Subject: Injection moulding machine with take-out robot

We mould building blocks from unfilled recycled plastic, run every machine ourselves in three shifts, and pay for each repair. We want an all-electric horizontal injection moulding machine of 2200 kN, with a linear robot, a sprue picker and a parts conveyor inside the guarding. With sister plants and your other customers, count on 150 a year.

A shot gives two blocks of 110 x 136 x 55 mm and a sprue. We need 900 cm³ of shot volume and 1400 bar on the melt. Our moulds are 300 to 580 mm thick and up to 550 mm wide, and must open by 450 mm. They follow EUROMAP 2: locating ring 160 mm, M16 screws on a 70 mm grid, central ejector, which needs 45 kN over 130 mm. The robot carries 12 kg including its gripper, the picker 1 kg. Blocks must come out at the clamp end without anyone opening a guard.

The bay is 8 m long and 3.1 m wide, with ducts at 4.5 m. That covers every position of the machine, service included. Our crane lifts 12 t. The hall has 400 V three-phase fused at 160 A, air at 6 bar and cooling water. Guards and stop circuits must suit ISO 20430.

Worn parts should be replaceable by our own fitters with ordinary tools. In particular, we want to get at the plasticising parts without craning half the machine away.

We can pay about €250,000 for the complete cell. Your maker is a general machine builder with a foundry partner and a sheet and plate shop. It can't nitride, and its hone reaches only six bore diameters deep.

## Design

**From the shot to the screw**

I start with the plastic. A 60 mm screw would need 318 mm of stroke for 900 cm³, over five diameters, and melt quality suffers with so long a stroke. An 80 mm screw needs 704 kN at 1400 bar. A 70 mm screw with 280 mm of stroke gives 1078 cm³ and needs 539 kN, so I take that.

The injection motor gives 750 Nm at its peak. Through 28 and 80 teeth and a ball screw of 20 mm lead, this is 2π × 2143 Nm / 0.02 m × 0.9 = 606 kN. I rate it at 600 kN, or 1560 bar on 3848 mm². The nut turns in the rear housing, and the screw pushes the pressure plate through a load cell. Four 60 mm rods close the force between the housings, so the slide below needn't carry it.

A second motor rides on the pressure plate and turns the plasticising screw with up to 1850 Nm. The flight is left-handed, so metering tightens the right-hand threads between the sections.

**Holding 2200 kN**

Direct drive would take four ball screws of 550 kN each, with motors or brakes holding the full force through cooling. A five-point double toggle needs one 80 x 25 screw and holds the force by its straight links. The 280 Nm peak of the motor, through 28 to 72 teeth, gives about 162 kN at the crosshead, so the toggle must multiply by 14. With the rear links 2.6° short of straight, the crosshead moves about 710 mm per radian and the platen 25 mm, a ratio of 28, and it keeps rising. The crosshead's 455 mm of travel opens the mould by 527 mm.

Each tie bar and each front link carries 550 kN. At the root of the M100 x 6 thread, that is 550,000 / 6740 = 82 MPa. The 90 mm pins see 43 MPa in double shear and about 160 MPa in bending. Their bronze bushes see 550,000 / (90 × 60) = 102 MPa, which is high, so every toggle pivot gets grease from a central pump.

The toggle bushes are pressed in. To draw out the tightest takes about 36 kN at a friction of 0.15, which is 147 MPa in an M20 threaded bar with nuts.

For mould thickness, the rear platen moves on four bronze nuts that one chain turns together. It covers 250 to 650 mm. The bars stand 640 mm apart in the clear. The moving platen rides on roller carriages, with 5 mm of air round each bar, so the bars need no grease near the product.

A solid fixed platen of 940 x 960 x 300 mm would weigh 1.9 t in iron. I use a 50 mm wall behind the mould and deep crossing ribs instead, which helps to stay under the crane's 12 t. The moving platen has four webs running from its upper to its lower forks, with the ejector's plate and ball screw between the inner two. An 80 Nm peak motor, a 2:1 belt and a 16 mm lead give the ejector about 55 kN over 150 mm.

**Getting the plasticising parts out**

The injection unit runs back 450 mm on two rails. A single cylinder under the barrel would tilt it with every nozzle contact. Two electric cylinders of 25 kN sit diagonally opposite each other about the nozzle line, so equal pulls make no moment.

Once the unit is back, the nozzle stands 120 mm clear of the platen. The fitter lifts the purge guard, takes out one bolt at each pull rod, slackens the clamp screws and swings the unit 25° toward the operator's side. The plasticising screw then comes out forwards, past the operator's column. It has two sections joined by an M36 thread, so a worn front section is changed alone.

The barrel is bought as honed hollow bar. As nitriding isn't available, I harden and re-hone the front 420 mm, six diameters, where the check ring runs. At 1560 bar, the hoop stress in the plain barrel is 230 MPa. At the bolt ring, counting only metal inside the holes, it is about 415 MPa, so the 42CrMo4 must be quenched and tempered. Twelve M16 screws of class 12.9 at each end take 50 kN apiece.

**Taking blocks out within 3.1 m**

A conveyor pointing straight out at the back would use up the spare width. I run it lengthwise behind the clamp instead, inside a clear tunnel, to the clamp end. The robot beam lies across the machine, bolted to the fixed platen, so the robot keeps its place relative to the mould. A separate floor gantry would lose this whenever the floor settles.

The ducts at 4.5 m allow a plain one-piece arm, which tops out at 3.97 m; a telescopic arm would add belts and rails to maintain. Even if all of the arm's estimated 35 kg is lifted with 12 kg of load, it weighs 461 N, against 490 N continuous and 1450 N peak. Its tube, rail and rack, the bulk of what rises, weigh only 11 kg. The pneumatic wrist gives 35 Nm; 12 kg at 250 mm takes 29 Nm. With both carriages out, the boom pulls the traverse rail farther from the clamp up with roughly 6 kN, so that rail sits on a solid bar.

**Made 150 times a year**

The price rules out dedicated dies. Platens, links, crosshead and injection housings are sand-cast ductile iron, with draft, 4 mm of machining stock and, on all but the short links, holes for screwing them to the mill's table. The lugs at the rear toggle pivots are S355 plate, bolted on, so the rear casting stays 200 mm deep and a damaged lug can be changed. Frames are welded S235. Guards and cabinets are 2 and 3 mm sheet, laser-cut and bent; the windows are routed polycarbonate.

The three large drives use the same 28-tooth pulley, belt section and motor flange. Motors, ball screws, rolling bearings, rail guides, belts, heaters and all electrics but the I/O boards are bought.

**Power, cables and safety**

The rectifier takes 80 kW, the heaters 22 kW, and the robot, conveyor and 24 V supply about 5 kW: 107 kW against the feeder's 111 kVA. The servo drives in the cabinet share a DC bus. Hybrid cables run through energy chains to the injection unit and along the robot's boom; water hoses follow the unit's chain to the feed neck. Coded switches on both gates and the purge guard, and two stop buttons, act through two channels on the drives and contactors.

**Assembly**

The frames are joined and levelled first, and the platen rails laid. The rear platen, crosshead, links and moving platen follow, then the fixed platen and the tie bars. The injection unit is built on the bench and lowered onto its slide. Guards, cabinets and robot come last. Toggle bushes are drawn out with threaded bar and nuts, and the toothed belts are tightened with jack screws.

**Check**

- Clamp force 2200 kN: drive and pins carry it by calculation, the bars only statically: the fatigue of their threads, loaded from 0 to 82 MPa at each shot, has to be worked out before release. Links, nuts, platen bending and bush life are to be tested.
- Three shifts: not shown. The life of ball screws, thrust bearings and belts must be calculated from the forces of a real shot.
- Shot and pressure: met, 1078 cm³ and 1560 bar at peak. Continuous force is 290 kN, about 750 bar, so long holding at full pressure isn't available.
- Moulds: met, 250 to 650 mm thick, 640 mm between bars, 527 mm opening, EUROMAP 2 pattern.
- Ejector: met, 55 kN at peak and 150 mm. Its continuous force is 17 kN.
- Robot 12 kg: met at rest, with the load's centre up to 250 mm from the wrist axis. Held out sideways there, it leaves the wrist torque for only 0.19 g of upward acceleration, at a full 6 bar. The planned lift of 700 mm in 0.6 s takes at least 0.79 g, so for such a load the wrist must get a stronger actuator, or the lift be slowed; the cycle is then to be tested. Picker 1 kg: to be tested.
- Blocks out at the clamp end with guards shut: met, the conveyor ends 0.22 m outside the end guard.
- Bay: length and height met, 7.13 m while the unit is swung and 3.97 m. Width is met in production, 2.76 m over handles and buttons, but missed in service: an open cabinet door takes about 3.13 m, and the plasticising screw, drawn out whole, 3.43 m. Before release, each 500 mm door leaf must give up 50 mm to a bolted strip between the pair, which leaves 3.08 m; the strip's fixing to the cabinet has to be worked out. The screw must get a grip for a spanner on both sides of its joint; parted there, with 0.83 m still in the barrel and this rear part pushed back as the thread runs out, it takes 3.43 − 0.83 × sin 25° = 3.08 m. The grip's form has to be worked out: the jaws of an open spanner reach round two thirds of the screw, so the flight leaves them only 70 / 3 − 7 = 16 mm, and a longer hexagon would break the flight. Metering tightens that joint with up to 1850 Nm, so whether a spanner with a long bar frees it is to be tested.
- Mass: met on an estimate of 10.4 t; to be weighed.
- Supply: to be tested. The 107 kW of rated loads leaves only 4 kVA for losses and power factor. Full injection force at full speed is 600 kN × 0.139 m/s = 83 kW, above the rectifier's rating, so the two aren't promised together. The controller must also get a power limit that keeps the feeder within 160 A.
- ISO 20430: to be assessed, with reach distances, stopping times and the reliability of the stop circuits.
- Service with ordinary tools: met for access to the screw, without a crane for the unit. Missed for the toggle pins, which are press fits and need a puller or press, and so for the toggle bushes too: by calculation, threaded bar and nuts draw these out, but only once the pins are gone. Before release, the pins must become sliding fits, held by their keepers and set screws. Their play and their way out past the tie bars have to be worked out, and whether the looser pins wear the iron eyes is to be tested.
- €250,000: not costed, which has to be done before release. Sand castings, die-free sheet and shared drive parts serve it.

The changes due before release aren't in the model yet: it still has 500 mm door leaves, press-fit toggle pins and the 35 Nm wrist with its lift in 0.6 s, and no spanner grips at the plasticising screw's joint.

Two weak spots remain. The barrel behind its hardened front will wear sooner than a nitrided one; how soon, your plastic has to show in a test. And if the joint in the plasticising screw ever slipped, its 31.5 mm neck would see 302 MPa at full torque, so the tightening torque that prevents this has yet to be calculated.

design.py (build123d, millimetres) builds the pieces and their assembly, and ends with product, the parts list, where each made piece names the folder of its shop programs. Its other words: bodies: what moves as one, the first standing still; joins: how the copies of a body hold; joints: a tree, each at 0 in the pose drawn; stops: copies that meet at the end of a range; loops: pins that close a linkage; couples: gears, screws, belts and cables; cables: drawn only; order: each copy with the way it comes from, and how far; show: about six seconds of the product at work; yearly: how many are made in a year; spec: the ratings, loads, sizes and flows of such a product; drives: what moves each axis; tools: tool points with their payload. Part 1 of 8:

FILE: design.py
"""All-electric injection moulding machine, 2200 kN, with a linear robot, a sprue picker and a parts conveyor."""

import math
from collections import defaultdict
from contextlib import contextmanager

from build123d import *


# ---- general
LEFT, RIGHT, FRONT, BACK, DOWN, UP = (-1, 0, 0), (1, 0, 0), (0, -1, 0), (0, 1, 0), (0, 0, -1), (0, 0, 1)
SIDES = (-1, 1)
CUT = Mode.SUBTRACT
AXIS_Z = 1500  # the nozzle line; x = 0 is the mould face of the fixed platen
STOCK, DRAFT = 4, 1.2  # machining stock and draft of the sand castings
FIXTURE_HOLE, FIXTURE_HEAD = 9, 21  # by these a casting is screwed to the mill's table
SKIN = 2  # guard and cabinet sheet
G14 = 13.157  # the pipe thread G1/4
PITCH = {3: 0.5, 4: 0.7, 5: 0.8, 6: 1, 8: 1.25, 10: 1.5, 12: 1.75, G14: 1.337, 16: 2, 20: 2.5, 24: 3, 36: 3}
CORE = {3: 2.5, 4: 3.3, 5: 4.2, 6: 5, 8: 6.8, 10: 8.5, 12: 10.2, G14: 11.8, 16: 14, 20: 17.5, 24: 21, 36: 33}
CLEAR = {3: 3.4, 4: 4.5, 5: 5.5, 6: 6.6, 8: 9, 10: 11, 12: 13.5, 16: 17.5, 20: 22, 24: 26}
HEAD = {3: 5.5, 4: 7, 5: 8.5, 6: 10, 8: 13, 10: 16, 12: 18, 16: 24, 20: 30, 24: 36}
KEY = {3: 2.5, 4: 3, 5: 4, 6: 5, 8: 6, 10: 8, 12: 10, 16: 14, 20: 17, 24: 19}
WASHERS = {16: (17, 30, 3)}  # ISO 7089: bore, outside, thickness
LENGTHS = {"Screw": {3: (16,), 4: (16,), 5: (8, 16, 20), 6: (20, 25, 50, 90), 8: (20, 30, 65, 120), 10: (20, 40, 50, 80), 12: (45, 100, 150), 16: (45, 55, 80, 110), 20: (55, 80, 180), 24: (160,)},
           "Button screw": {4: (10,), 5: (6, 12), 6: (12,), 8: (16,)}, "Flush screw": {5: (20,), 6: (40,), 12: (50,)}}  # the works' stock
# Profile rails: rail width and height, carriage width, length and top, hole pattern across and along, its thread, the rail's screw
GUIDES = {15: (15, 15, 34, 60, 24, 26, 26, 4, 4), 20: (20, 18, 44, 74, 30, 32, 36, 5, 5), 25: (23, 22, 48, 84, 40, 35, 35, 6, 6),
          35: (34, 29, 70, 112, 55, 50, 50, 8, 8), 45: (45, 38, 86, 140, 60, 60, 60, 10, 12)}
GREEN, GREY, DARK, BLACK = "#84b93a paint", "#636466 paint", "#35383b paint", "#1b1c1e plastic"
IRON, MOTOR, STEEL, ALU = "#4a4d52 paint", "#46525c paint", "steel", "aluminium"

# ---- frames
FRAME_X0, FRAME_X1, BASE_X1 = -2460, 340, 3270  # clamp frame, then the injection base
FRAME_Z0, FRAME_Z1, FLANGE_T = 85, 910, 40
WEB_Y, WEB_T, RIB_Y, SOLE_Y = 370, 20, 445, 450
WEB_Z0, WEB_Z1 = FRAME_Z0 + FLANGE_T, FRAME_Z1 - FLANGE_T
RIB_XS, RIB_W = (-2330, -1940, -1575, -1185), 256
DROP_X0, DROP_X1, DROP_Z = -1055, -45, 480  # the opening that parts fall through
BULKHEAD_XS = (-2440, -1080, -20, FRAME_X1 - WEB_T)
LUG, LUG_H = 50, 130
CLAMP_RAIL_Y, CLAMP_RAIL_L = 360, 2420
DECK_Z, DECK_T, BASE_WEB_Y, BASE_T = 860, 10, 390, 10
BASE_Z0 = FRAME_Z0 + 20
BED_Y, BED, BED_X0, BED_X1 = 250, 70, 620, 3590
TREAD_T, TREAD_PITCH = 3, 76

# ---- clamp; its pieces have their origin on the nozzle line
TIE, TIE_D, TIE_PITCH, TIE_X0, TIE_X1 = 370, 100, 6, -2560, 322
TIES = [(y, z) for y in (-TIE, TIE) for z in (-TIE, TIE)]
TIE_HOLE, PLATEN_H, PLATEN_FACE, RIM_Z, EAR_Z = 110, 480, 45, 470, 495
SHIM_T, SHIM_SEAT, LUG_SCREW_ZS = 25, 16, (350, 455)
FIXED_T, MOVING_X, MOVING_T, REAR_X, REAR_T = 300, -600, 160, -2320, 200
MOULD_FACE, FIXED_RIB, WEB_DEPTH = 50, 36, 290  # the wall behind the mould, and the ribs that carry 2200 kN across the two platens
FIXED_RIM, NUT_SEAT = 215, 212  # the fixed platen's thickness at foot and top, and under the tie nuts
NOZZLE_ROOM, CROSSING_D, CROSSING_NECK = 140, 50, 20  # a cored hole where two ribs cross keeps the wall even
CROSSINGS = [(y, z) for y in (-NOZZLE_ROOM - FIXED_RIB / 2, NOZZLE_ROOM + FIXED_RIB / 2) for z in (-y, y)]
LOCATING_BORE = 160  # EUROMAP 2 centring bore; mould threads M16 on its 70 mm grid
MOULD_HOLES = [(a * u, b * v) for r in (210, 280, 350) for u, v in ((r, 70), (70, r)) for a in SIDES for b in SIDES]
HEIGHT_RANGE, CROSSHEAD_STROKE, EJECTOR_STROKE = (-50, 350), 455, 150
SHOE_T, SHOE_L, SHOE_Y = 50, 400, 295
# Five-point toggle: pivots on the rear and the moving platen, (x, height over the nozzle line)
PIVOT_REAR, PIVOT_FRONT, REAR_LINK = (-1860, 440), (-930, 390), 350
TOGGLE_SLOPE = math.atan2(PIVOT_FRONT[1] - PIVOT_REAR[1], PIVOT_FRONT[0] - PIVOT_REAR[0])
FRONT_LINK = math.dist(PIVOT_REAR, PIVOT_FRONT) - REAR_LINK
SPUR = (175, -45)  # the short link's pin in the rear link
KNEE, SPUR_PIN = ((PIVOT_REAR[0] + u * math.cos(TOGGLE_SLOPE) - v * math.sin(TOGGLE_SLOPE), PIVOT_REAR[1] + u * math.sin(TOGGLE_SLOPE) + v * math.cos(TOGGLE_SLOPE)) for u, v in ((REAR_LINK, 0), SPUR))
CROSS_X, CROSS_Z, CROSS_T = -1695, 145, 110  # the short links stand at 92 degrees when locked
SHORT_LINK = math.dist(SPUR_PIN, (CROSS_X, CROSS_Z))
STACK_Y, MID_LINK_T, SIDE_LINK_T, SHORT_LINK_T, LINK_PLAY = 170, 60, 50, 52, 0.5
STACK_W = MID_LINK_T + 2 * (SIDE_LINK_T + LINK_PLAY)
SHORT_Y = STACK_Y - STACK_W / 2 - LINK_PLAY  # outer face of the short links
EYE, PIN, SMALL_EYE, SMALL_PIN, BUSH_WALL, GREASE_WAY = 170, 90, 100, 50, 5, 6
FORK, FORK_T, LUG_EYE, REAR_LUG_T = 57, 44, 140, MID_LINK_T  # the platens' lugs and the ribs under them
REAR_EYES = [(0, 0, EYE, PIN), (*SPUR, SMALL_EYE, SMALL_PIN), (REAR_LINK, 0, EYE, PIN)]
FRONT_EYES = [(x, 0, EYE, PIN + 2 * BUSH_WALL) for x in (0, FRONT_LINK)]
TIGHT, DRIVEN, RUNNING, SPIGOT = 0.03, 0.07, 0.1, 0.12  # on a diameter: press fit of a ground and of a turned piece, running play, play of a centring spigot or shank
SHORT_EYES = [(0, 0, SMALL_EYE - 10, SMALL_PIN), (SHORT_LINK, 0, SMALL_EYE, SMALL_PIN + 2 * BUSH_WALL)]
LUG_REACH = PIVOT_REAR[0] - REAR_X - REAR_T
GUIDE_Y, GUIDE_D, GUIDE_L, CROSS_LUG, KEEPER = 340, 60, 675, SHORT_Y - SHORT_LINK_T - LINK_PLAY, 65
CROSS_BOSSES = ((0, 190), (-GUIDE_Y, 112), (GUIDE_Y, 112))
# Belt drives. Toothed belts 14M and 8M: pitch, pitch line over the pulley's rim, width and depth of a groove, thickness of the back
LARGE_BELT, SMALL_BELT = (14, 1.4, 9.8, 6.2, 4), (8, 0.7, 5.4, 3.5, 2.5)
BIG_TEETH, INJECT_TEETH, SMALL_TEETH, EJECT_TEETH = 72, 80, 28, (64, 32)
CLAMP_BELT, METER_BELT, INJECT_BELT, EJECT_BELT = 2100, 1568, 1610, 1360  # stock lengths


def rim(belt, teeth):
    """Outer radius of a pulley."""
    return round(belt[0] * teeth / math.tau - belt[1], 2)


def centres(belt, length, large, small):
    """The distance of two pulleys, of so many teeth, on which a belt of that length is taut."""
    free = length - belt[0] * (large + small) / 2
    return round((free + math.sqrt(free ** 2 - 8 * (belt[0] * (large - small) / math.tau) ** 2)) / 4, 1)


PULLEY_W, BELT_EDGE, PULLEY_HUB, PULLEY_BORE, MOTOR_SHAFT, BELT_FLANGE_T, TOOTH_STOCK = 80, 6, 20, 60, 55, 3, 6
BIG_MOTOR, MOTOR_PLATE_T, SHOULDER, TAKE_UP, JACK_Y, JACK_Z = 260, 25, 60, 10, 112, 10  # a motor plate slides by TAKE_UP each way
CLAMP_MOTOR_Y, CLAMP_PLATE_Y, CLAMP_PLATE_SCREWS = centres(LARGE_BELT, CLAMP_BELT, BIG_TEETH, SMALL_TEETH), 250, [(y, z) for y in (290, 445) for z in (-100, 100)]
CLAMP_LEAD, CLAMP_BEARING, CLAMP_SEAT = 25, (70, 150, 38), 20  # the bearing pair ends CLAMP_SEAT outside the rear platen
CLAMP_LIP = 2 * CLAMP_BEARING[2] - CLAMP_SEAT
NUT_L, SPROCKET_T, CHAIN_PITCH, NUT_TEETH, DRIVE_TEETH, ROLLER_SEAT = 150, 10, 15.875, 36, 17, 10.6
NUT_R, DRIVE_R = (CHAIN_PITCH / 2 / math.sin(math.pi / n) + 2 for n in (NUT_TEETH, DRIVE_TEETH))
SPROCKET_HUB, IDLER_Y, IDLER_Z, IDLER_W = (-12, 28), 130, 505, 18  # two idlers wrap the chain 150 degrees round its driver
HEIGHT_MOTOR, HEIGHT_MOTOR_Z, POST_L, DISTRIBUTOR = 130, 610, 120, (REAR_X - 30, -220, AXIS_Z + 100)
EJECT_GUIDE_Z, EJECT_BACK, EJECT_T, EJECT_FLANGE, EJECT_ROD_D = 140, -350, 40, 15, 60
EJECT_PLATE_X, EJECT_BEARING, EJECT_SEAT = -MOULD_FACE - EJECTOR_STROKE - EJECT_FLANGE - EJECT_T, (30, 100, 38), 30
EJECT_ROD_L, EJECT_ROD_BORE = -EJECT_PLATE_X - EJECT_T - 5, (42, 180)
EJECT_MOTOR, EJECT_MOTOR_Y, EJECT_LEAD, EJECT_W, EJECT_MOUNT_T = 150, -centres(SMALL_BELT, EJECT_BELT, *EJECT_TEETH), 16, 36, 20
EJECT_MOUNT_Y, EJECT_MOUNT_SCREWS = -65, [(y, s * z) for y, z in ((-92, 45), (-122, 95)) for s in SIDES]

# ---- injection unit; its pieces have their origin on the nozzle line
CARRIAGE_STROKE, SWIVEL, SCREW_STROKE, RING_TRAVEL = 450, 25, 280, 4
UNIT_RAIL_X, UNIT_RAIL_L, LEG_XS, SWIVEL_X = 1560, 1840, (1800, 2790), 1800
LEG_Z, SLIDE_Z, PLATE_T = DECK_Z + BED + GUIDES[35][4], 1175, 30
UNIT_Z = SLIDE_Z + 2 * PLATE_T  # top of the swivel base
SWIVEL_ARCS = [(170, -90), (170, 90), (975, 0), (1040, 0)]  # radius and middle of the clamp screws' slots about the pivot
SWIVEL_SCREWS = [(round(r * math.cos(a), 4), round(r * math.sin(a), 4)) for r, a in ((r, math.radians(middle - SWIVEL / 2)) for r, middle in SWIVEL_ARCS)]
FEED_X, FEED_T, THROAT_X, THROAT_D, THROAT_Z = 1950, 160, 1720, 50, 130
NECK_X, NECK_W, WATER_X, WATER_Z = 1635 - FEED_X, 118, 1662, 98  # the water ways lie between the heaters and the throat
BLOCK_X, BLOCK_Y, BLOCK_H, DRAIN_D, HOPPER_RANGE = 55, 110, 130, 40, (-62, 55)  # the hopper slides from over the drain to shut
GIB_W, GIB_H, GIB_PLAY, GIB_PIN_Y, GROOVE_DEPTH = 16, 24, 0.2, 30, 5
DRAIN_Z = BLOCK_H - BLOCK_Y - HOPPER_RANGE[0]
BARREL_X, BARREL_D, SCREW_D, BARREL_BOLTS = 230, 160, 70, 120
HONED_D, HONED_L, HEAD_BOLTS, LAND_D, LAND_H = SCREW_D + 0.1, 6 * SCREW_D, 12, 90, 2  # the end cap seals on a narrow land
NOZZLE_X, CAP_X, NOZZLE_BORE = -30, 130, 16  # fully forward, the tip stands 30 inside the mould
PURGE_HINGE, PURGE_XS, PURGE_Y, PURGE_Z, PURGE_SWITCH_Z = (FIXED_T + 12, 205), (FIXED_T + 25, FIXED_T + 225), 192, -110, 160  # behind the column
HEATER_XS, HEATER_L, COVER_POST_XS = (270, 580, 890, 1200), 260, (555, 1175)
PULL_Y, PULL_Z, PULL_PIN_XS, PULL_D = 265, 155, (FIXED_T + 55, 1335), 64
# Inside the hood
RODS = [(y, z) for y in (-190, 190) for z in (-180, 180)]
PRESSURE_X, PRESSURE_T, HOUSING_X, HOUSING_T, HOUSING_W = 2250, 150, 3020, 160, 240
METER_MOTOR_Y, INJECT_MOTOR_Z = centres(LARGE_BELT, METER_BELT, BIG_TEETH, SMALL_TEETH), centres(LARGE_BELT, INJECT_BELT, INJECT_TEETH, SMALL_TEETH)
INJECT_LEAD, PILOT, ROD_SEAT, CELL_SEAT = 20, 5, 10, 120  # 600 kN on the 70 screw are 1560 bar; PILOT: depth of the centring spigots
MOUNT_ROOT, METER_PLATE_SCREWS, INJECT_PLATE_SCREWS = 125, [(y, z) for y in (160, 220) for z in (-85, 85)], [(y, z) for y in (-105, 105) for z in (157, 210)]
METER_BELT_X, INJECT_BELT_X = PRESSURE_X - SHOULDER, HOUSING_X + HOUSING_T + SHOULDER
THRUST_BEARING, HUB_THRUST, HUB_RADIAL = (70, 150, 48), (150, 250, 60), (150, 225, 35)
HUB_SEATS = (HUB_THRUST[1] - 0.04, HUB_RADIAL[1] - 0.04)  # N7
TIP_X, SEAT_X, SECTION_XS = 165, 315, (330, 1250)
FLIGHT, FLIGHT_LEAD, FEED_ROOT, METER_ROOT = 7, 70, 52, 61
CHANNEL, SCREW_OD, RING_D = FLIGHT_LEAD - FLIGHT, SCREW_D - 0.3, HONED_D - 0.12
FEED_L, FEED_FLIGHTS, RUN_OUT, METER_L, COMPRESSION_L = METER_BELT_X - PILOT - SECTION_XS[1], 525, 14, SECTION_XS[1] - SECTION_XS[0], 6 * SCREW_D
# ---- injection hood
HOOD_Y0, HOOD_Y1, HOOD_X0, HOOD_X1 = -400, 600, 1910, 3472
HOOD_KNEE, HOOD_WAIST, HOOD_TOP, HOOD_RISE, HOOD_INSET = 1350, 1668, 2112, 53, 90
BOW_XS, BOW_T, BOW_W, STRIP = (2320, 2730, 3130, 3440), 10, 32, (2205, HOOD_Y0, 1715)
ROOF_UP = Vector(0, -HOOD_RISE, HOOD_Y1 - HOOD_Y0).normalized()
HOOD_NOSE, HOOD_RAKE = 2168, math.radians(9)  # the front wall and the seam lean back from the waist
HOOD_FRONT = Plane((HOOD_NOSE, 0, HOOD_WAIST), FRONT, (-math.cos(HOOD_RAKE), 0, math.sin(HOOD_RAKE)))
HATCH = (-430, 230, 120, 305)  # in the front wall, over the metering belt

# ---- guards; their panels are drawn in the machine's coordinates
GUARD_X0, GUARD_X1, GUARD_SEAM, REAR_WALL_X = -2620, -5, -2350, -1175
GUARD_Z0, CREASE_Z, GUARD_Z1 = 720, 925, 1988
BAND_Y, BROW_Y, REAR_Y = -595, -770, 950  # the front leans out from the band to the brow
LEAN = (BAND_Y - BROW_Y) / (GUARD_Z1 - CREASE_Z)
TUBE, WIDE_TUBE, TUBE_WALL = 40, 60, 3
SILL_Z, TOP_Z, SKELETON_X = GUARD_Z0 + SKIN, GUARD_Z1 - SKIN - TUBE, GUARD_X0 + 4
TOP_TUBE_Y, GATE_RAIL_Y, OUTRIGGER_XS = -758, -715, (-2135, -1380, -550)
END_SEAMS = (GUARD_Z0 + 3, 1040, 1500, GUARD_Z1 - 3)
SILL_L = (GUARD_X1 - 12 - GUARD_SEAM) / 2  # the sill's seam lies behind the gate
GATE_OUT, GATE_X0, GATE_X1, FASCIA_Z, GATE_STROKE, PANE = 30, -1478, -6, 2200, 1000, 5
GATE_FACE = Plane((0, BAND_Y - GATE_OUT, CREASE_Z), RIGHT, (0, -1, -LEAN))
GATE_FRAME = [(-1030, 934), (GATE_X1 - 2, 934), (GATE_X1 - 2, 1980), (-1230, 1980)]
GATE_WINDOW = [(-900, 988, 150), (-135, 988, 15), (-135, 1280, 30), (-94, 1316, 30), (-94, 1905, 15), (-1087, 1905, 15)]
COLUMN_X, COLUMN_Y0, COLUMN_Y1, COLUMN_SEAM = 335, -780, -495, 2005
PANEL_Z0, PANEL_Z1, PANEL_T, STOP_Z = 920, 1694, 30, 1530
# ---- robot cage and conveyor
CAGE_X0, CAGE_X1, CAGE_Y0, CAGE_Y1, CAGE_Z, CAGE_TOP, BEARER_Z = -1415, 165, 952, 1830, 2016, 2220, 990
FLOOR_Z, FLOOR_SEAM, REAR_GATE_Z, REAR_GATE_LIP, ECCENTRIC = SILL_Z + TUBE, 906, 735, 25, 7
BELT_Y, BELT_Z, BELT_W, ROLLER, ROLLER_XS, CONVEYOR_X0 = 1390, 1080, 600, 90, (-2790, 40), -2840
SIDE_Y = BELT_W / 2 + 10  # inner face of the side profiles
TUNNEL_X0, TUNNEL_X1, TUNNEL_Z, PROFILE, TUNNEL_POSTS = -3080, -1420, 1414, 30, (-3065, -2680, -1435)
# ---- cabinets
CAB_X0, CAB_Y0, CAB_Y1, CAB_Z0, CAB_Z1, CAB_T = 20, -730, -475, 70, 894, 3
DOOR_W, CAB_WALL_XS, LOCK_ZS = 500, (270, 1270, 2270), (-308, 308)
CAB_MID = (CAB_Z0 + CAB_Z1) / 2
TREAD_L, TREAD_W = (BASE_X1 - FRAME_X1) / 2, 330
REAR_COVER_L, REAR_COVER_Y, REAR_COVER_Z = 972, 810, 975
# Cabinet units: width, depth, height and rows of terminals
MODULES = {"Main switch": (150, 210, 180, 2), "Line filter": (110, 160, 320, 2), "Safety contactor": (120, 150, 160, 2), "Supply module": (200, 215, 520, 3),
           "Large drive": (150, 215, 520, 3), "Small drive": (80, 215, 380, 3), "Brake resistor": (130, 110, 480), "Control computer": (220, 120, 150, 2),
           "Safety controller": (90, 115, 100, 2), "Power supply": (90, 125, 125, 2), "Heater relays": (200, 120, 110, 2), "Motor starter": (45, 100, 100, 2), "Robot drives": (260, 200, 240, 3),
           "Temperature limiter": (90, 115, 100, 2), "Earth bar": (70, 20, 40, 1), "Breaker block": (108, 75, 90, 2)}
CABLE_SLOT = (130, 480, 115, 195, 20)  # in each mounting plate
SWITCH_X, SWITCH_Z, HANDLE = 3090, 720, (-660, 750)  # the main switch, and y and z of its shaft
FAN, FAN_Y, FAN_ZS, AIR_WAY = 177, -580, (280, 510), (-665, -515, 200, 600)  # air goes in at the right end and out by the service bay

# ---- robot; its pieces are drawn where they stand, those of the two carriages about their arms
PEDESTAL_Z, PEDESTAL_T = AXIS_Z + PLATEN_H, 25
BEAM_X0, BEAM_X1, BEAM_Y0, BEAM_Y1, BEAM_Z0, BEAM_Z1 = 35, 235, -390, 1340, 2180, 2280
HIGH_RAIL, LOW_RAIL = (60, 2390), (215, 2320)  # x and z of the two traverse rails
SADDLE_Y0, SADDLE_Y1, SADDLE_Z, SADDLE_T, TRAVERSE_CARS = 965, 1215, 2430, 20, (1007, 1173)
TRAVERSE_RANGE, DEMOULD_RANGE, LIFT_RANGE, REACH_RANGE, PICK_RANGE = (-1330, 100), (-50, 490), (-950, 250), (-300, 0), (-950, 100)
TRAVERSE_MOTOR, LARGE_PINION, SMALL_PINION = (135, 1030), 30, 20  # pitch radii
BOOM_X0, BOOM_X1, BOOM_Y0, BOOM_Y1, BOOM_Z0, BOOM_Z1, BOOM_T = -1030, 10, 1080, 1180, 2410, 2650, 6
BOOM_RAIL_ZS, BOOM_RACK_Y = (2450, 2610), 1122
ARM_X, PICKER_X, CARRIAGE_T, TOP_PLATE_Z = -826, -140, 15, 2680
CARRIAGE_Y = BOOM_Y1 + GUIDES[20][4]
ARM_Y = CARRIAGE_Y + CARRIAGE_T + GUIDES[20][4]  # front face of both arms
ARM_W, ARM_D, ARM_Z0, ARM_Z1, PICKER_W, PICKER_Z0, PICKER_Z1 = 50, 60, 2270, 3690, 40, 2390, 3730
LIFT_CARS, LIFT_Z, RACK, PINION_HUB = (2560, 2640), 2735, 20, 6
LIFT_RACK_Z, PICKER_RACK_Z, RACK_OVER, CAP_BUFFER = 2450, 2610, 25, (10, -50)  # a rack stays in mesh when its arm lies on the buffer
LIFT_RACK_L, PICKER_RACK_L = ARM_Z1 + RACK_OVER - LIFT_RACK_Z, PICKER_Z1 + RACK_OVER - PICKER_RACK_Z
DEMOULD_MOTOR_X, REACH_MOTOR_X, SMALL_MOTOR, COVER_Y = 62, -35, 60, 1058
WRIST_X, WRIST_Z, WRIST_R, WRIST_T = 22, 2140, 55, 60
WRIST_Y, WRIST_TOP = ARM_Y - 12, ARM_Z0 - 12 - WRIST_Z
WRIST_OUTLINE = [(-WRIST_R, -WRIST_R, WRIST_R - 0.5), (WRIST_R, -WRIST_R, WRIST_R - 0.5), (WRIST_R, 60, 60), (40, WRIST_TOP), (-62, WRIST_TOP), (-WRIST_R, 40, 60)]
TOOL_Y, TOOL_X, GRIP_ZS = 1305, -68, (-70, 82)  # the tool flange and the two grippers, from the wrist axis
BOX_X0, BOX_X1, BOX_D, BOX_Z0, BOX_Z1 = -90, 110, 85, 2860, 3220  # valve box on the arm
DRIVE_BOX = (275, 555, 800, 1130, 2150, 2680)
JAW_Z, JAW_TRAVEL = 2215, 12
ARM_NOTCH_X, PICKER_NOTCH_X, CHAIN_X, HOSE_Z, JUNCTION = -52, 75, -62, 3040, (140, 240, 1125, 1205, 2450, 2570)

# ---- wiring
ORANGE, SHEATH, SIGNAL, BUS, HOSE, EARTH = "#f07818 rubber", "black rubber", "#8a8d92 rubber", "#3c9a48 rubber", "#3f8fd0 plastic", "#a6c02c rubber"
BOARD_L, BOARD_W, BOARD_T, BOARD_LIFT, BOARD_HOLES = 100, 70, 1.6, 10, (90, 60)
SOCKETS = {"bus": (28, -26), "outputs": (-21, 26), "inputs": (28, 26)}


# ======================================================================== features
def outline(points):
    """A sketch through corners (u, v); a third number rounds that corner."""
    corners, ends, edges = [Vector(*p[:2]) for p in points], [], []
    for k, (here, point) in enumerate(zip(corners, points)):
        a, b = (corners[k - 1] - here).normalized(), (corners[(k + 1) % len(corners)] - here).normalized()
        r, half = point[2] if len(point) > 2 else 0, math.radians(a.get_angle(b)) / 2
        ends.append([here + a * (r / math.tan(half)), here + (a + b).normalized() * (r / math.sin(half) - r), here + b * (r / math.tan(half))] if r else [here])
    for before, corner in zip([ends[-1], *ends], ends):
        edges += [Edge.make_line(before[-1], corner[0])] if (corner[0] - before[-1]).length > 1e-6 else []
        edges += [Edge.make_three_point_arc(*corner)] if len(corner) == 3 else []
    face = Face(Wire(edges))
    return face if face.normal_at().Z > 0 else -face


def rect(u0, u1, v0, v1, r=0):
    return [(u0, v0, r), (u1, v0, r), (u1, v1, r), (u0, v1, r)]


def wrap(*circles):
    """A sketch drawn tight round circles (u, v, r), which are given counter-clockwise; one with a negative r presses in from outside."""
    normals = []
    for (u, v, r), (p, q, s) in zip(circles, [*circles[1:], circles[0]]):
        normals.append(math.atan2(q - v, p - u) - math.acos((r - s) / math.hypot(p - u, q - v)))
    on = lambda c, a: (c[0] + c[2] * math.cos(a), c[1] + c[2] * math.sin(a))
    with BuildSketch() as sketch:
        with BuildLine():
            for k, circle in enumerate(circles):
                a, b = normals[k - 1], normals[k]
                ThreePointArc(on(circle, a), on(circle, a + (b - a) % math.copysign(math.tau, circle[2]) / 2), on(circle, b))
                Line(on(circle, b), on(circles[(k + 1) % len(circles)], b))
        make_face()
    return sketch.sketch.face()


def disc(d, u=0, v=0):
    return Face(Wire.make_circle(d / 2, Plane((u, v, 0))))


def prism(axis, sketch, start, end, mode=Mode.ADD, taper=0, floor=0):
    """Extrudes a sketch along "x" (drawn in y, z), "y" (in x, z), "z" or a plane's normal; floor rounds the far edges."""
    plane = {"x": Plane.YZ, "y": Plane.XZ, "z": Plane.XY}[axis] if isinstance(axis, str) else axis
    start, end = (-start, -end) if axis == "y" else (start, end)
    way, solids = plane.z_dir * math.copysign(1, end - start), []
    for face in (outline(sketch) if isinstance(sketch, list) else sketch).faces():
        face = plane.offset(start).location * face
        solid = Solid.extrude_taper(face if face.normal_at().dot(way) > 0 else -face, way * abs(end - start), taper) if taper else Solid.extrude(face, way * abs(end - start))
        solids.append(solid.fillet(floor, solid.faces().sort_by(Axis((0, 0, 0), way))[-1].edges()) if floor else solid)
    add(solids, mode=mode)


def block(x0, x1, y0, y1, z0, z1, mode=Mode.ADD):
    with Locations(((x0 + x1) / 2, (y0 + y1) / 2, (z0 + z1) / 2)):
        Box(abs(x1 - x0), abs(y1 - y0), abs(z1 - z0), mode=mode)


def rounds(axis, d, start, end, spots=((0, 0),), mode=Mode.ADD):
    prism(axis, Sketch([disc(d, *spot) for spot in spots]), start, end, mode)


def slots(axis, spots, wide, along, travel, start, end):
    """Slots for screws at spots, which let the piece slide that far each way along the sketch's axis 0 or 1."""
    du, dv = (wide / 2 + travel * (k == along) for k in (0, 1))
    prism(axis, Sketch([outline(rect(u - du, u + du, v - dv, v + dv, wide / 2 - 0.01)) for u, v in spots]), start, end, CUT)


def turned(*steps, bore=(), edge=1):
    """Revolves steps (diameter, from z, to z) about z, less the steps of the bore; a fourth number is the diameter at the far end of a cone."""
    def side(rows, way):
        line = [p for d, z0, z1, *far in rows for p in ((d / 2, z0), ((far or [d])[0] / 2, z1))]
        for k, inward in ((0, 1), (-1, -1)):
            (r, z), near = line[k], line[k + inward]
            if edge and r == near[0] and r:
                cut = [(r - way * edge, z), (r, z + inward * edge)][::inward]
                line = cut + line[1:] if k == 0 else line[:-1] + cut
        return [p for k, p in enumerate(line) if k == 0 or p != line[k - 1]]
    z0, z1 = steps[0][1], steps[-1][2]
    inner = side(bore, -1) if bore else [(0, z0), (0, z1)]
    profile = side(steps, 1) + inner[::-1]
    revolve(Plane.XZ.location * outline([p for k, p in enumerate(profile) if p != profile[k - 1]]), Axis.Z)


def tube(axis, u0, u1, v0, v1, wall, start, end):
    """A square or rectangular hollow section."""
    prism(axis, outline(rect(u0, u1, v0, v1, 2 * wall)).cut(outline(rect(u0 + wall, u1 - wall, v0 + wall, v1 - wall, wall))).face(), start, end)


def drill(d, spots, way, depth, kind="plain", mode=CUT):
    """Holes from spots along way. kind: "plain" (through), "flat" (counterbore), "countersink", "blind", "ream" (blind), "hone" or "tap" (d is the thread, depth its length)."""
    if kind in ("tap", "blind", "ream"):
        r, full = (CORE[d] / 2, depth + 2 * PITCH[d]) if kind == "tap" else (d / 2, depth)
        profile = [(0, -0.01), (d / 2, -0.01), (d / 2, depth), *([(r, depth), (r, full)] if kind == "tap" else []), (0, full + 0.6 * r)]
    elif kind == "countersink":
        profile = [(0, -0.01), (d / 2 + 0.01, -0.01), (d / 2 - depth, depth), (0, depth)]
    else:
        profile = rect(0, d / 2, -0.01, depth + 0.01 * (kind != "flat"))
    tool = Solid.revolve(Face(Wire.make_polygon([(p[0], 0, p[1]) for p in profile])), 360, Axis.Z)
    holes = [aim(spot, way) * tool for spot in spots]
    return add(holes, mode=mode) if mode else holes


def screw_holes(piece):
    """The clearance holes, counterbores and threads that the screws of the layout need in this piece."""
    add([hole for (d, way, depth, kind), spots in HOLES[piece].items() for hole in drill(d, sorted(spots), way, depth, kind, None)], mode=CUT)


def folded(t, out, *facets):
    """Bent sheet, inside radius t (1.25 t from 3 mm). The facets are its outer face, with sharp corners; each is bent from the first earlier one that it meets, and other corners stay open."""
    r = t * (1 if t < 3 else 1.25)
    rings = [[Vector(p) for p in facet] for facet in facets]
    normal = lambda ring: sum((a.cross(b) for a, b in zip(ring, [*ring[1:], ring[0]])), Vector()).normalized()
    sides = lambda ring: list(zip(ring, [*ring[1:], ring[0]]))

    def meeting(one, other):
        for i, (a, b) in enumerate(sides(one)):
            along = (b - a).normalized()
            for j, (c, d) in enumerate(sides(other)):
                lo, hi = sorted(((c - a).dot(along), (d - a).dot(along)))
                if max((p - a).cross(along).length for p in (c, d)) < 1e-4 and min(hi, (b - a).length) - max(lo, 0) > 1:
                    return i, j, (d - c).dot(along) > 0

    rings[0] = rings[0] if normal(rings[0]).dot(Vector(out)) > 0 else rings[0][::-1]
    back, bends = defaultdict(float), []
    for k in range(1, len(rings)):
        for n, m in enumerate(m for m in range(k) if meeting(rings[m], rings[k])):
            if n == 0 and meeting(rings[m], rings[k])[2]:
                rings[k].reverse()
            i, j, _ = meeting(rings[m], rings[k])
            (a, b), up, over = sides(rings[m])[i], normal(rings[m]), normal(rings[k])
            angle, convex = up.get_angle(over), up.cross(over).dot(b - a) > 0
            back[m, i] = back[k, j] = (r + t * convex) * math.tan(math.radians(angle / 2))
            bends += [(m, i, k, j, angle, convex)] * (n == 0)
    flats, solids = [], []
    for k, ring in enumerate(rings):
        inward, flat = [normal(ring).cross(b - a).normalized() for a, b in sides(ring)], []
        for i, corner in enumerate(ring):
            p, q, s, u = inward[i - 1], inward[i], back[k, (i - 1) % len(ring)], back[k, i]
            c = p.dot(q)
            flat.append(corner + (p * (s - c * u) + q * (u - c * s)) / (1 - c * c))
        flats.append(flat)
        solids.append(Solid.extrude(Face(Wire.make_polygon(flat)), normal(ring) * -t))
    for m, i, k, j, angle, convex in bends:
        (a, b), (c, d), up = sides(flats[m])[i], sides(flats[k])[j], normal(rings[m])
        along = (b - a).normalized()
        a, b = a + along * max((d - a).dot(along), 0), a + along * min((c - a).dot(along), (b - a).length)
        solids.append(Solid.revolve(Face(Wire.make_polygon([a, b, b - up * t, a - up * t])), angle, Axis(a - up * (r + t), along) if convex else Axis(a + up * r, -along)))
    add(solids)


def strip(axis, path, start, end):
    """Facets that follow a path, drawn as for prism; start and end may be lists, a value for each point."""
    at = lambda p, w: {"x": (w, p[0], p[1]), "y": (p[0], w, p[1]), "z": (p[0], p[1], w)}[axis]
    lo, hi = ([w] * len(path) if isinstance(w, (int, float)) else w for w in (start, end))
    return [[at(path[k], lo[k]), at(path[k], hi[k]), at(path[k + 1], hi[k + 1]), at(path[k + 1], lo[k + 1])] for k in range(len(path) - 1)]


def tray(axis, level, corners, depth, edges=(0, 1, 2, 3)):
    """Facets of a flat panel and of the flanges that stand depth high on those of its edges."""
    corners = [p[:2] for p in corners]
    lips = [strip(axis, [corners[k], corners[(k + 1) % len(corners)]], level, level + depth)[0] for k in edges]
    return [[strip(axis, [p, p], level, level)[0][0] for p in corners], *lips]


def ring_of(d, count, start=45):
    return [(round(d / 2 * math.cos(a), 4), round(d / 2 * math.sin(a), 4)) for a in (math.radians(start + 360 * k / count) for k in range(count))]


def grid(us, vs):
    return [(u, v) for u in us for v in vs]


def square(u, v=None):
    """Four places, u by v apart."""
    return grid((-u / 2, u / 2), (-(v or u) / 2, (v or u) / 2))


def spread(start, end, count):
    return [start + (end - start) * k / (count - 1) for k in range(count)]


def on(axis, level, spots):
    """Places drawn as for prism, on the plane at that level."""
    return [{"x": (level, u, v), "y": (u, level, v), "z": (u, v, level)}[axis] for u, v in spots]


# ------------------------------------------------------------------------ bought parts, by their catalogue sizes
def cap_screw(d, length, button=False):
    """ISO 4762 socket cap screw, or ISO 7380 button head screw."""
    with BuildPart() as part:
        shank = [(d - 1.2, -length, 0.6 - length, d), (d, 0.6 - length, 0)]
        height, key = (0.55 * d, KEY[d] - 1) if button else (d, KEY[d])
        wide = {4: 7.6, 5: 9.5, 6: 10.5, 8: 14}[d] if button else HEAD[d]
        head = [(wide, 0, 0.08 * d), (wide, 0.08 * d, 0.35 * d, 1.4 * d), (1.4 * d, 0.35 * d, height, 0.85 * d)] if button else [(wide, 0, 0.9 * d), (wide, 0.9 * d, d, wide - 0.2 * d)]
        turned(*shank, *head, edge=0)
        prism("z", ring_of(key / math.cos(math.pi / 6), 6, 0), height * 0.45, height, CUT)
    return part.part


def flush_screw(d, length):
    """ISO 10642 countersunk socket screw."""
    with BuildPart() as part:
        turned((d - 1.2, -length, 0.6 - length, d), (d, 0.6 - length, -0.62 * d), (d, -0.62 * d, 0, 2.24 * d), edge=0)
        prism("z", ring_of({5: 3, 6: 4, 12: 8}[d] / math.cos(math.pi / 6), 6, 0), -0.4 * d, 0, CUT)
    return part.part


def washer(d):
    """ISO 7089 plain washer."""
    with BuildPart() as part:
        turned((WASHERS[d][1], 0, WASHERS[d][2]), bore=[(WASHERS[d][0], 0, WASHERS[d][2])], edge=0)
    return part.part


def dowel(d):
    """ISO 2338 dowel pin, 2.5 diameters long."""
    with BuildPart() as part:
        turned((d, 0, 2.5 * d), edge=0.1 * d)
    return part.part


def rail_section(size, play=0):
    w, h = GUIDES[size][0] / 2 + play, GUIDES[size][1] + play
    right = [(w, 0), (w, 0.35 * h), (w - 0.1 * size, 0.45 * h), (w - 0.1 * size, 0.6 * (h - play) - play), (w, 0.72 * (h - play) - play), (w, h)]
    return right + [(-u, v) for u, v in right[::-1]]


def guide_rail(size, length):
    prism("x", rail_section(size), 0, length)


def guide_carriage(size):
    _, _, wide, long, top, *_ = GUIDES[size]
    block(-0.38 * long, 0.38 * long, -wide / 2, wide / 2, 0.2 * size, top)
    block(-long / 2, long / 2, 1 - wide / 2, wide / 2 - 1, 0.2 * size, top - 1)  # end caps with wipers
    prism("x", rail_section(size, 0.1), -long, long, CUT)


def motor_case(size, length, shaft, gear=0):
    """A servo motor behind z = 0, after a planetary gear of that length: pilot, stator, brake and encoder cap, plug."""
    eight = lambda s, c: [(a * (s / 2 - c * (k % 2 == j)), b * (s / 2 - c * (k % 2 != j))) for k, (a, b) in enumerate(((1, 1), (-1, 1), (-1, -1), (1, -1))) for j in (1, 0)]
    flange = 0.2 * size
    prism("z", eight(size, 0.04 * size), -flange, 0)
    if gear:
        rounds("z", 0.92 * size, -gear, -flange)
    prism("z", eight(size, 0.14 * size), 0.3 * size - length, -max(gear, flange))
    rounds("z", 0.85 * size, -length, 0.3 * size - length)
    rounds("z", pilot(size), 0, 3)
    block(0.4 * size, 0.5 * size + 16, -12, 12, 0.35 * size - length, 0.35 * size - length + 26)
    rounds("z", shaft + 8.2, -flange, 3, mode=CUT)


def pilot(size):
    return round(0.62 * size / 5) * 5


def key_size(shaft):
    """Width of the DIN 6885 key, and how far it stands out of the shaft."""
    return next((w, h) for most, w, h in ((17, 5, 2), (22, 6, 2.5), (30, 8, 3), (38, 10, 3), (50, 14, 3.5), (58, 16, 4), (65, 18, 4), (85, 22, 5), (130, 32, 7)) if shaft <= most)


def keyed(shaft, start, end, mode=Mode.ADD):
    """The key on a shaft along z, or with CUT the hub's keyway."""
    w, h = key_size(shaft)
    block(0, shaft / 2 + h + 0.3 * (mode == CUT), -w / 2, w / 2, start, end, mode)


def motor_shaft(size, shaft, shoulder, length):
    turned((shaft + 8, 0.1 - 0.2 * size, shoulder), (shaft, shoulder, shoulder + length), edge=0.5)
    keyed(shaft, shoulder + 3, shoulder + length - 3)


def bearing_ring(bore, outside, width, outer):
    """One ring of a rolling bearing; its rollers stay undrawn."""
    a, b = bore + 0.36 * (outside - bore), bore + 0.64 * (outside - bore)
    if outer:
        turned((outside, 0, width), bore=[(b, 0, 0.3 * width), (a + 0.2, 0.3 * width, 0.7 * width), (b, 0.7 * width, width)], edge=0.5)
    else:
        turned((a, 0, width), bore=[(bore, 0, width)], edge=0.5)


def ball_nut(d, body, length, flange, thick):
    turned((flange, -thick, 0), (body, 0, length - thick), bore=[(d + 0.2, -thick, length - thick)])


def band(thick, start, end, *circles):
    """A closed belt or chain that lies on circles (x, y, r), or under those with a negative r."""
    outer, inner = (wrap(*[(u, v, r + thick * (side - (r < 0))) for u, v, r in circles]) for side in (1, 0))
    prism("z", outer.cut(inner).face(), start, end)


def toothed_belt(belt, start, end, large, small, at):
    """On a pulley at the origin and a smaller one at that place; its teeth stay undrawn."""
    band(belt[4], start, end, (0, 0, rim(belt, large)), (*at, rim(belt, small)))


# ======================================================================== layout tools
PLACES, COUNTS, BODIES, JOINS, ORDER = {}, defaultdict(int), defaultdict(list, frame=[]), [], [[]]
HOLES = defaultdict(lambda: defaultdict(set))  # piece: its screw holes, in its own coordinates
HERE = Location()


def aim(point, way=UP, x=None):
    """The place that stands a piece's z axis on point, along way."""
    way = Vector(way)
    return Location(Plane(Vector(point), x or (BACK if abs(way.X) > 0.9 else RIGHT), way))


def in_line(x, y=0, z=0, way=RIGHT, turn=None):
    """The place of a round piece that lies along the machine, y and z off the nozzle line."""
    return aim((x, y, AXIS_Z + z), way, turn)


def piece_of(copy):
    return copy.rpartition("-")[0]


def body_of(copy):
    return next(name for name, members in BODIES.items() if copy in members)


def fit(piece, place=HERE, body="frame", way=UP, unit=False, **joins):
    """The next step of assembly: a copy, or one at each of a list of places, comes from way. unit: in one step with the piece before. joins: kind=the copies that it is joined to."""
    names = []
    for spot in place if isinstance(place, list) else [place]:
        COUNTS[piece] += 1
        names.append(f"{piece}-{COUNTS[piece]}")
        PLACES[names[-1]] = spot
        BODIES[body].append(names[-1])
        JOINS.extend([names[-1], other, kind] for kind, others in joins.items() for other in ([others] if isinstance(others, str) else others))
    if unit:
        ORDER[-1][-1]["put"] += names
    else:
        ORDER[-1].append({"put": list(names), **arrival(way)})
    return names if isinstance(place, list) else names[0]


def arrival(way):
    if isinstance(way, str):
        return {"in_place": way}
    if isinstance(way, list):
        return {"path": [[round(v, 4) for v in move] for move in way]}
    return {"from": [round(v, 6) for v in Vector(way).normalized()], "travel": round(Vector(way).length) if Vector(way).length > 2 else 600}


@contextmanager
def aside(name, way):
    """What is fitted meanwhile is built on the bench, and then comes from way."""
    ORDER.append([])
    yield
    steps = ORDER.pop()
    ORDER[-1] += [{"group": name, "steps": steps}, {"put": ["@" + name], **arrival(way)}]


def screws(d, spots, way, grip, *copies, sunk=0, deep=None, button=False, flush=False, slotted=False, then=(), outward=0):
    """Screws that go along way from spots on the first copy (in its coordinates), through grip, into threads of the last copy. sunk: depth of a counterbore; flush: countersunk; slotted: the first copy has slots; deep: the least length of thread; then: the rest of their way out; outward: each first leaves its ring by so much."""
    kind = "Button screw" if button else "Flush screw" if flush else "Screw"
    length = next(n for n in LENGTHS[kind][d] if n >= grip - sunk + (deep or 1.25 * d))
    home = PLACES[copies[0]]
    seats = [home * aim(Vector(spot) + Vector(way) * sunk, -Vector(way)) for spot in spots]
    for seat in seats:
        for k, copy in enumerate(copies):
            local = PLACES[copy].inverse() * seat
            at = lambda z: tuple(round(v, 4) + 0 for v in (local * Pos(0, 0, z)).position)
            along = tuple(round(v, 5) + 0 for v in -Plane(local).z_dir)
            if k == len(copies) - 1:
                HOLES[piece_of(copy)][d, along, round(length - grip + sunk + 2 * PITCH[d], 2), "tap"].add(at(sunk - grip))
            elif k or not slotted:
                HOLES[piece_of(copy)][CLEAR[d], along, grip, "plain"].add(at(sunk))
            if sunk and k == 0:
                HOLES[piece_of(copy)][HEAD[d] + 1.5, along, sunk, "flat"].add(at(sunk))
            if flush and k == 0:
                HOLES[piece_of(copy)][round(2.24 * d, 2), along, round(0.62 * d, 2), "countersink"].add(at(0))
    body = body_of(copies[0])
    name, out = f"{kind} M{d}x{length}", Plane(seats[0]).z_dir * (length + sunk + 5)
    if outward:
        middle = sum((seat.position for seat in seats), Vector()) / len(seats)
        return [fit(name, seat, body, [out, (seat.position - middle).normalized() * outward, *then]) for seat in seats]
    return fit(name, seats, body, [out, *then] if then else out)


def guide(rail, carriage, size, length, place, base, riders, pitch=400, holes=20):
    """A profile rail with its carriages, riders = {body: [where along it]}, screwed to base at about that pitch; holes: the rail's own pitch. Gives the carriages."""
    body = body_of(base)
    _, high, _, long, *_, d = GUIDES[size]
    track = fit(rail, place, body, Plane(place).z_dir)
    cars = [fit(carriage, place * Pos(s, 0, 0), rider, unit=True) for rider, stands in riders.items() for s in stands]
    free = [s for s in range(20, length - 10, holes) if all(abs(s - at) > long / 2 + 2 * d for stands in riders.values() for at in stands)]
    spots = {min(free, key=lambda s: abs(s - wish)) for wish in spread(0, length, round(length / pitch) + 1)}
    screws(d, [(s, 0, high) for s in sorted(spots)], DOWN, high, track, base, sunk=d + 2)
    return cars


def onto(copy, carriages, size, thick, sunk=0):
    """Screws a plate of that thickness onto guide carriages."""
    *_, top, across, along, d, _ = GUIDES[size]
    for car in carriages:
        local = PLACES[copy].inverse() * PLACES[car]
        spots = [(local * Pos(u, v, top + thick)).position for u, v in square(along, across)]
        screws(d, spots, -Plane(local).z_dir, thick, copy, car, sunk=sunk, deep=d)


def face_screws(plate, motor, size, d, thick):
    """Screws through a plate into the flange of a motor."""
    local = PLACES[plate].inverse() * PLACES[motor]
    screws(d, [(local * Pos(u, v, thick)).position for u, v in square(round(0.72 * size))], -Plane(local).z_dir, thick, plate, motor)


def fasten(d, spots, way, grip, *copies, **more):
    """As screws, with spots and way in the machine's coordinates."""
    back = PLACES[copies[0]].inverse()
    return screws(d, [(back * Pos(spot)).position for spot in spots], Plane(back * aim((0, 0, 0), way, Plane(z_dir=way, origin=(0, 0, 0)).x_dir)).z_dir, grip, *copies, **more)


def tapped(copy, d, spot, way, depth):
    """A thread for a bought part that is no screw of the layout; spot and way in the copy's coordinates. Gives the place at its mouth."""
    HOLES[piece_of(copy)][d, way, depth, "tap"].add(spot)
    return PLACES[copy] * aim(spot, -Vector(way))


def screw_in(piece, copy, d, spot, way, depth, under=0):
    """Turns a fitting, buffer or set screw into a thread of its own, under its mouth by so much."""
    place = tapped(copy, d, spot, way, depth) * Pos(0, 0, -under)
    return fit(piece, place, body_of(copy), Plane(place).z_dir * (depth + 10))


def dowels(d, spots, way, copy):
    """Dowel pins, pressed half into copy; they stand out along way from spots in the machine's coordinates."""
    pins = fit(f"Dowel {d}x{2.5 * d:g}", [aim(spot, way) * Pos(0, 0, -1.25 * d) for spot in spots], body_of(copy), Vector(way) * 2 * d, press=copy)
    ream_for(d, pins, copy, -1)
    return pins


def ream_for(d, pins, copy, side=1):
    for pin in pins:
        local = PLACES[copy].inverse() * PLACES[pin] * Pos(0, 0, 1.25 * d)
        HOLES[piece_of(copy)][d, tuple(round(side * v, 5) + 0 for v in Plane(local).z_dir), 1.25 * d + 2, "ream"].add(tuple(round(v, 4) + 0 for v in local.position))


def slot_screws(d, spots, way, grip, plate, base):
    """Screws with washers through the slots of a plate."""
    seats = [PLACES[plate] * aim(spot, -Vector(way)) for spot in spots]
    fit(f"Washer M{d}", seats, body_of(plate), Plane(seats[0]).z_dir * 20)
    screws(d, [Vector(spot) - Vector(way) * WASHERS[d][2] for spot in spots], way, grip + WASHERS[d][2], plate, base, slotted=True)


def jacks(base, root, way, normal):
    """Two blocks on the face of base, whose screws push a motor plate along way, at its edge root, until the belt is taut."""
    for s in SIDES:
        jack = fit("Jack block", aim(root, normal, way) * Pos(0, s * JACK_Y, 0), body_of(base), Vector(normal) * 30)
        screws(10, on("z", 25, grid([-27.5], (-22, 22))), DOWN, 25, jack, base)
        fit("Screw M10x50", tapped(jack, 10, (-40, 0, JACK_Z), RIGHT, 25) * Pos(0, 0, 10), body_of(base), [Vector(way) * -45, Vector(normal) * 30])


def copies(name, piece):
    return [place * piece for copy, place in PLACES.items() if piece_of(copy) == name]


def threads(piece):
    """The tapped holes of a bought unit."""
    deepest = {(d, way, spot): depth for (d, way, depth, kind), spots in sorted(HOLES[piece].items()) if kind == "tap" for spot in sorted(spots)}
    return [{"male": False, "d": d, "pitch": PITCH[d], "from": list(spot), "to": list(Vector(spot) + Vector(way) * depth)} for (d, way, spot), depth in deepest.items()]


def thread(male, d, pitch, start, end):
    return {"male": male, "d": d, "pitch": pitch, "from": [0, 0, start], "to": [0, 0, end]}


def slide(name, base, moves, at, axis, travel=None, **more):
    return {"name": name, "type": "slide", "on": base, "moves": moves, "at": list(at), "axis": list(axis), **({"range": list(travel)} if travel else {}), **more}


def hinge(name, base, at, axis, **more):
    return {"name": name, "type": "hinge", "on": base, "moves": name, "at": list(at), "axis": list(axis), **more}


def where(copy):
    return list(PLACES[copy].position)


def tread_bars(length, width):
    """Middle and angle of each raised bar of a tread plate."""
    along, across = int((length - 60) / TREAD_PITCH), int((width - 90) / TREAD_PITCH)
    return [((i - (along - 1) / 2) * TREAD_PITCH, (j - (across - 1) / 2) * TREAD_PITCH, 45 if (i + j) % 2 else 135) for i in range(along) for j in range(across)]


TREAD_BAR = (46, 6, 1.5)  # length, width and height of a bar's top


def tread(length, width):
    l, w, h = TREAD_BAR
    block(-length / 2, length / 2, -width / 2, width / 2, 0, TREAD_T)
    bar = Solid.make_wedge(l + 2 * h, h, w + 2 * h, h, h, l + h, w + h, Plane((-l / 2 - h, w / 2 + h, 0), RIGHT, FRONT))
    for z, mode in ((TREAD_T, Mode.ADD), (0, CUT)):
        add([Pos(x, y, z) * Rot(0, 0, angle) * bar for x, y, angle in tread_bars(length, width)], mode=mode)


def platen(thick, high, waist=0, ears=0):
    """The raw slab of a platen, parted on its flat face at x = 0 and drafted toward thick, with round corners about the tie bars."""
    w, way = TIE + 100, math.copysign(1, thick)
    side = [(w, 250, 40), (w - waist, 190, 40)] * bool(waist)
    quarter = [(205, ears, 20), (220, high, 20)] * bool(ears) + [(w, high, 100)] + side
    half = quarter + [(u, -v, r) for u, v, r in quarter[::-1]]
    prism("x", half + [(-u, v, r) for u, v, r in half[::-1]], -way * STOCK, thick + way * STOCK, taper=DRAFT)


def fixture_holes(x, way, *spots, face=PLATEN_FACE):
    """Sunk holes through a casting's face from its raw level x, mirrored about both middle planes."""
    spots = on("x", x, sorted({(a * y, b * z) for y, z in spots for a, b in square(2)}))
    drill(FIXTURE_HEAD, spots, way, STOCK + 6, "blind")
    drill(FIXTURE_HOLE, spots, way, face + STOCK)


def shim_seats(middle):
    drill(50, on("z", -PLATEN_H, grid((middle - 50, middle + 50), (-SHOE_Y, SHOE_Y))), UP, SHIM_SEAT, "blind")


def pockets(start, end, *shapes):
    """Drafted pockets along x with rounded floors, mirrored about both middle planes."""
    mirrored = {frozenset(c): c for c in ([(a * u, b * v, r) for u, v, r in shape] for shape in shapes for a, b in square(2))}
    prism("x", Sketch([outline(corners) for corners in mirrored.values()]), start, end, CUT, taper=1.6, floor=8)


def toggle_web(y, thick, root, pivot, low, high):
    """A drafted web behind root that ties the eye round pivot (x, z) to its image below the axis."""
    tip = pivot[0] - LUG_EYE / 2
    lean = (root - tip) * math.tan(math.radians(DRAFT))
    with BuildPart(mode=Mode.PRIVATE) as web:
        prism("y", rect(-WEB_DEPTH, root + 9, -pivot[1], pivot[1]), y - thick, y + thick)
        for s in SIDES:
            circles = [(root + 9, s * (low + 10), 10), (pivot[0], s * pivot[1], LUG_EYE / 2), (root + 9, s * (high - 10), 10)]
            prism("y", wrap(*circles[::-s]), y - thick, y + thick)
        prism("z", [(root, y - thick / 2), (tip, y - thick / 2 + lean), (tip, y + thick / 2 - lean), (root, y + thick / 2)], -600, 600, Mode.INTERSECT)
    add(web.part)


def cast_link(thick, web, eyes, raw, fixture=()):
    """A link parted on its middle plane: a web with fixture holes, and eyes (x, y, outside, bore) that are faced and bored."""
    for s in SIDES:
        prism("z", wrap(*[(x, y, d / 2 - 8) for x, y, d, _ in eyes if d == EYE or len(eyes) == 2]), 0, s * web / 2, taper=2, floor=4)
        for x, y, d, bore in eyes:
            prism("z", disc(d, x, y), 0, s * (thick / 2 + STOCK * raw), taper=2)
            prism("z", disc(bore - 12, x, y), 0, s * thick, CUT, taper=-2)
    for x, y, _, bore in eyes * (not raw):
        drill(bore, [(x, y, thick / 2)], DOWN, thick, "hone") if fixture else rounds("z", bore, -thick, thick, [(x, y)], CUT)
    if fixture and not raw:
        drill(FIXTURE_HOLE, on("z", web / 2, grid(fixture, (-50, 50))), DOWN, web)


def grooves(belt, teeth, width):
    """The round grooves of a toothed pulley."""
    drill(belt[2], on("z", width, ring_of(2 * (rim(belt, teeth) - belt[3]) + belt[2], teeth, 0)), DOWN, width)


def pulley(belt, teeth, width, bore, raw, hub=0, hub_d=0, recess=0):
    """A toothed belt pulley with a keyway; its hub points to -z, and a recess of that diameter centres it."""
    seat = width - PILOT * bool(recess)
    turned(*[(hub_d, -hub, 0)] * bool(hub), (2 * (rim(belt, teeth) + TOOTH_STOCK * raw), 0, width), bore=[(bore, -hub, seat), *[(recess, seat, width)] * bool(recess)], edge=0.3)
    if not raw:
        grooves(belt, teeth, width)
        keyed(round(bore), -hub, width, CUT)

def belt_flange(belt, teeth, shaft):
    """A disc beside a motor's pulley, which keeps the belt on."""
    rounds("z", 2 * round(rim(belt, teeth) + 2.5 * belt[4]), 0, BELT_FLANGE_T)
    rounds("z", shaft + 0.3, 0, BELT_FLANGE_T, mode=CUT)
    block(0, shaft / 2 + key_size(shaft)[1] + 0.5, -key_size(shaft)[0] / 2 - 0.2, key_size(shaft)[0] / 2 + 0.2, 0, BELT_FLANGE_T, CUT)


def sprocket(teeth, tip):
    rounds("z", 2 * tip, 0, SPROCKET_T)
    add([Pos(u, v, 0) * Solid.make_cylinder(ROLLER_SEAT / 2, SPROCKET_T) for u, v in ring_of(2 * tip - 4, teeth, 0)], mode=CUT)


def end_screw(washer, d, thick, place, shaft, body, gap=2):
    """The washer and screw that clamp a hub on the end of its shaft."""
    screws(d, [(0, 0, thick)], DOWN, thick + gap, fit(washer, place, body, Plane(place).z_dir), shaft)


def motor_pulley(place, rotor):
    """The inner flange and the pulley on a large motor's shaft; the outer flange follows the belt."""
    body, out = body_of(rotor), Plane(place).z_dir
    fit("Belt flange", place * Pos(0, 0, -BELT_FLANGE_T), body, out)
    return fit("Motor pulley", place, body, out)


def shut_pulley(wheel, rotor, flange="Belt flange", wide=PULLEY_W, end=("Large end washer", 20, 10)):
    place = PLACES[wheel] * Pos(0, 0, wide)
    fit(flange, place, body_of(rotor), Plane(place).z_dir)
    end_screw(*end, place * Pos(0, 0, BELT_FLANGE_T), rotor, body_of(rotor), gap=1)


def distributor(place, base, way):
    unit = fit("Grease distributor", place, body_of(base), way)
    screws(6, on("x", 0, grid((-25, 25), [0])), RIGHT, 30, unit, base)
    return unit


def gate_stop(place, base):
    """A rubber buffer that a gate's carriage runs against, 35 ahead of place."""
    with aside(f"gate stop {COUNTS['Gate stop'] + 1}", Plane(place).z_dir):
        stop = fit("Gate stop", place)
        screw_in("Buffer", stop, 6, (20, 0, 17), LEFT, 20)
    screws(6, on("z", 28, grid([10], (-11, 11))), DOWN, 28, stop, base, flush=True)


def stop_button(place):
    collar = fit("Stop collar", place, way=Plane(place).z_dir)
    fit("Stop button", place, unit=True)
    return collar


def switch_actuator(place, guard, thick, way):
    """The counterpart of a safety switch, screwed on through a guard of that thickness."""
    copy = fit("Switch actuator", place, body_of(guard), way)
    fasten(4, [(place * Pos(u, 0, -thick)).position for u in (-26, 26)], Plane(place).z_dir, thick, guard, copy, deep=8, button=thick == SKIN)


KEYSEAT, MELT_SLOT, ROD_SLOT = rect(-9, 9, 0, 70, 8.99), rect(22, 60, -11, 11, 9), rect(-85, 85, -14.5, 14.5, 11)
GIB_GROOVE = rect(HOPPER_RANGE[0] - GIB_PIN_Y - 4, HOPPER_RANGE[1] + GIB_PIN_Y + 4, BLOCK_H - GIB_H / 2 - 4.1, BLOCK_H - GIB_H / 2 + 4.1, 4)


def roof_z(y):
    return HOOD_TOP + HOOD_RISE * (y - HOOD_Y0) / (HOOD_Y1 - HOOD_Y0)


def raked(x, z):
    return x + (z - HOOD_WAIST) * math.tan(HOOD_RAKE)
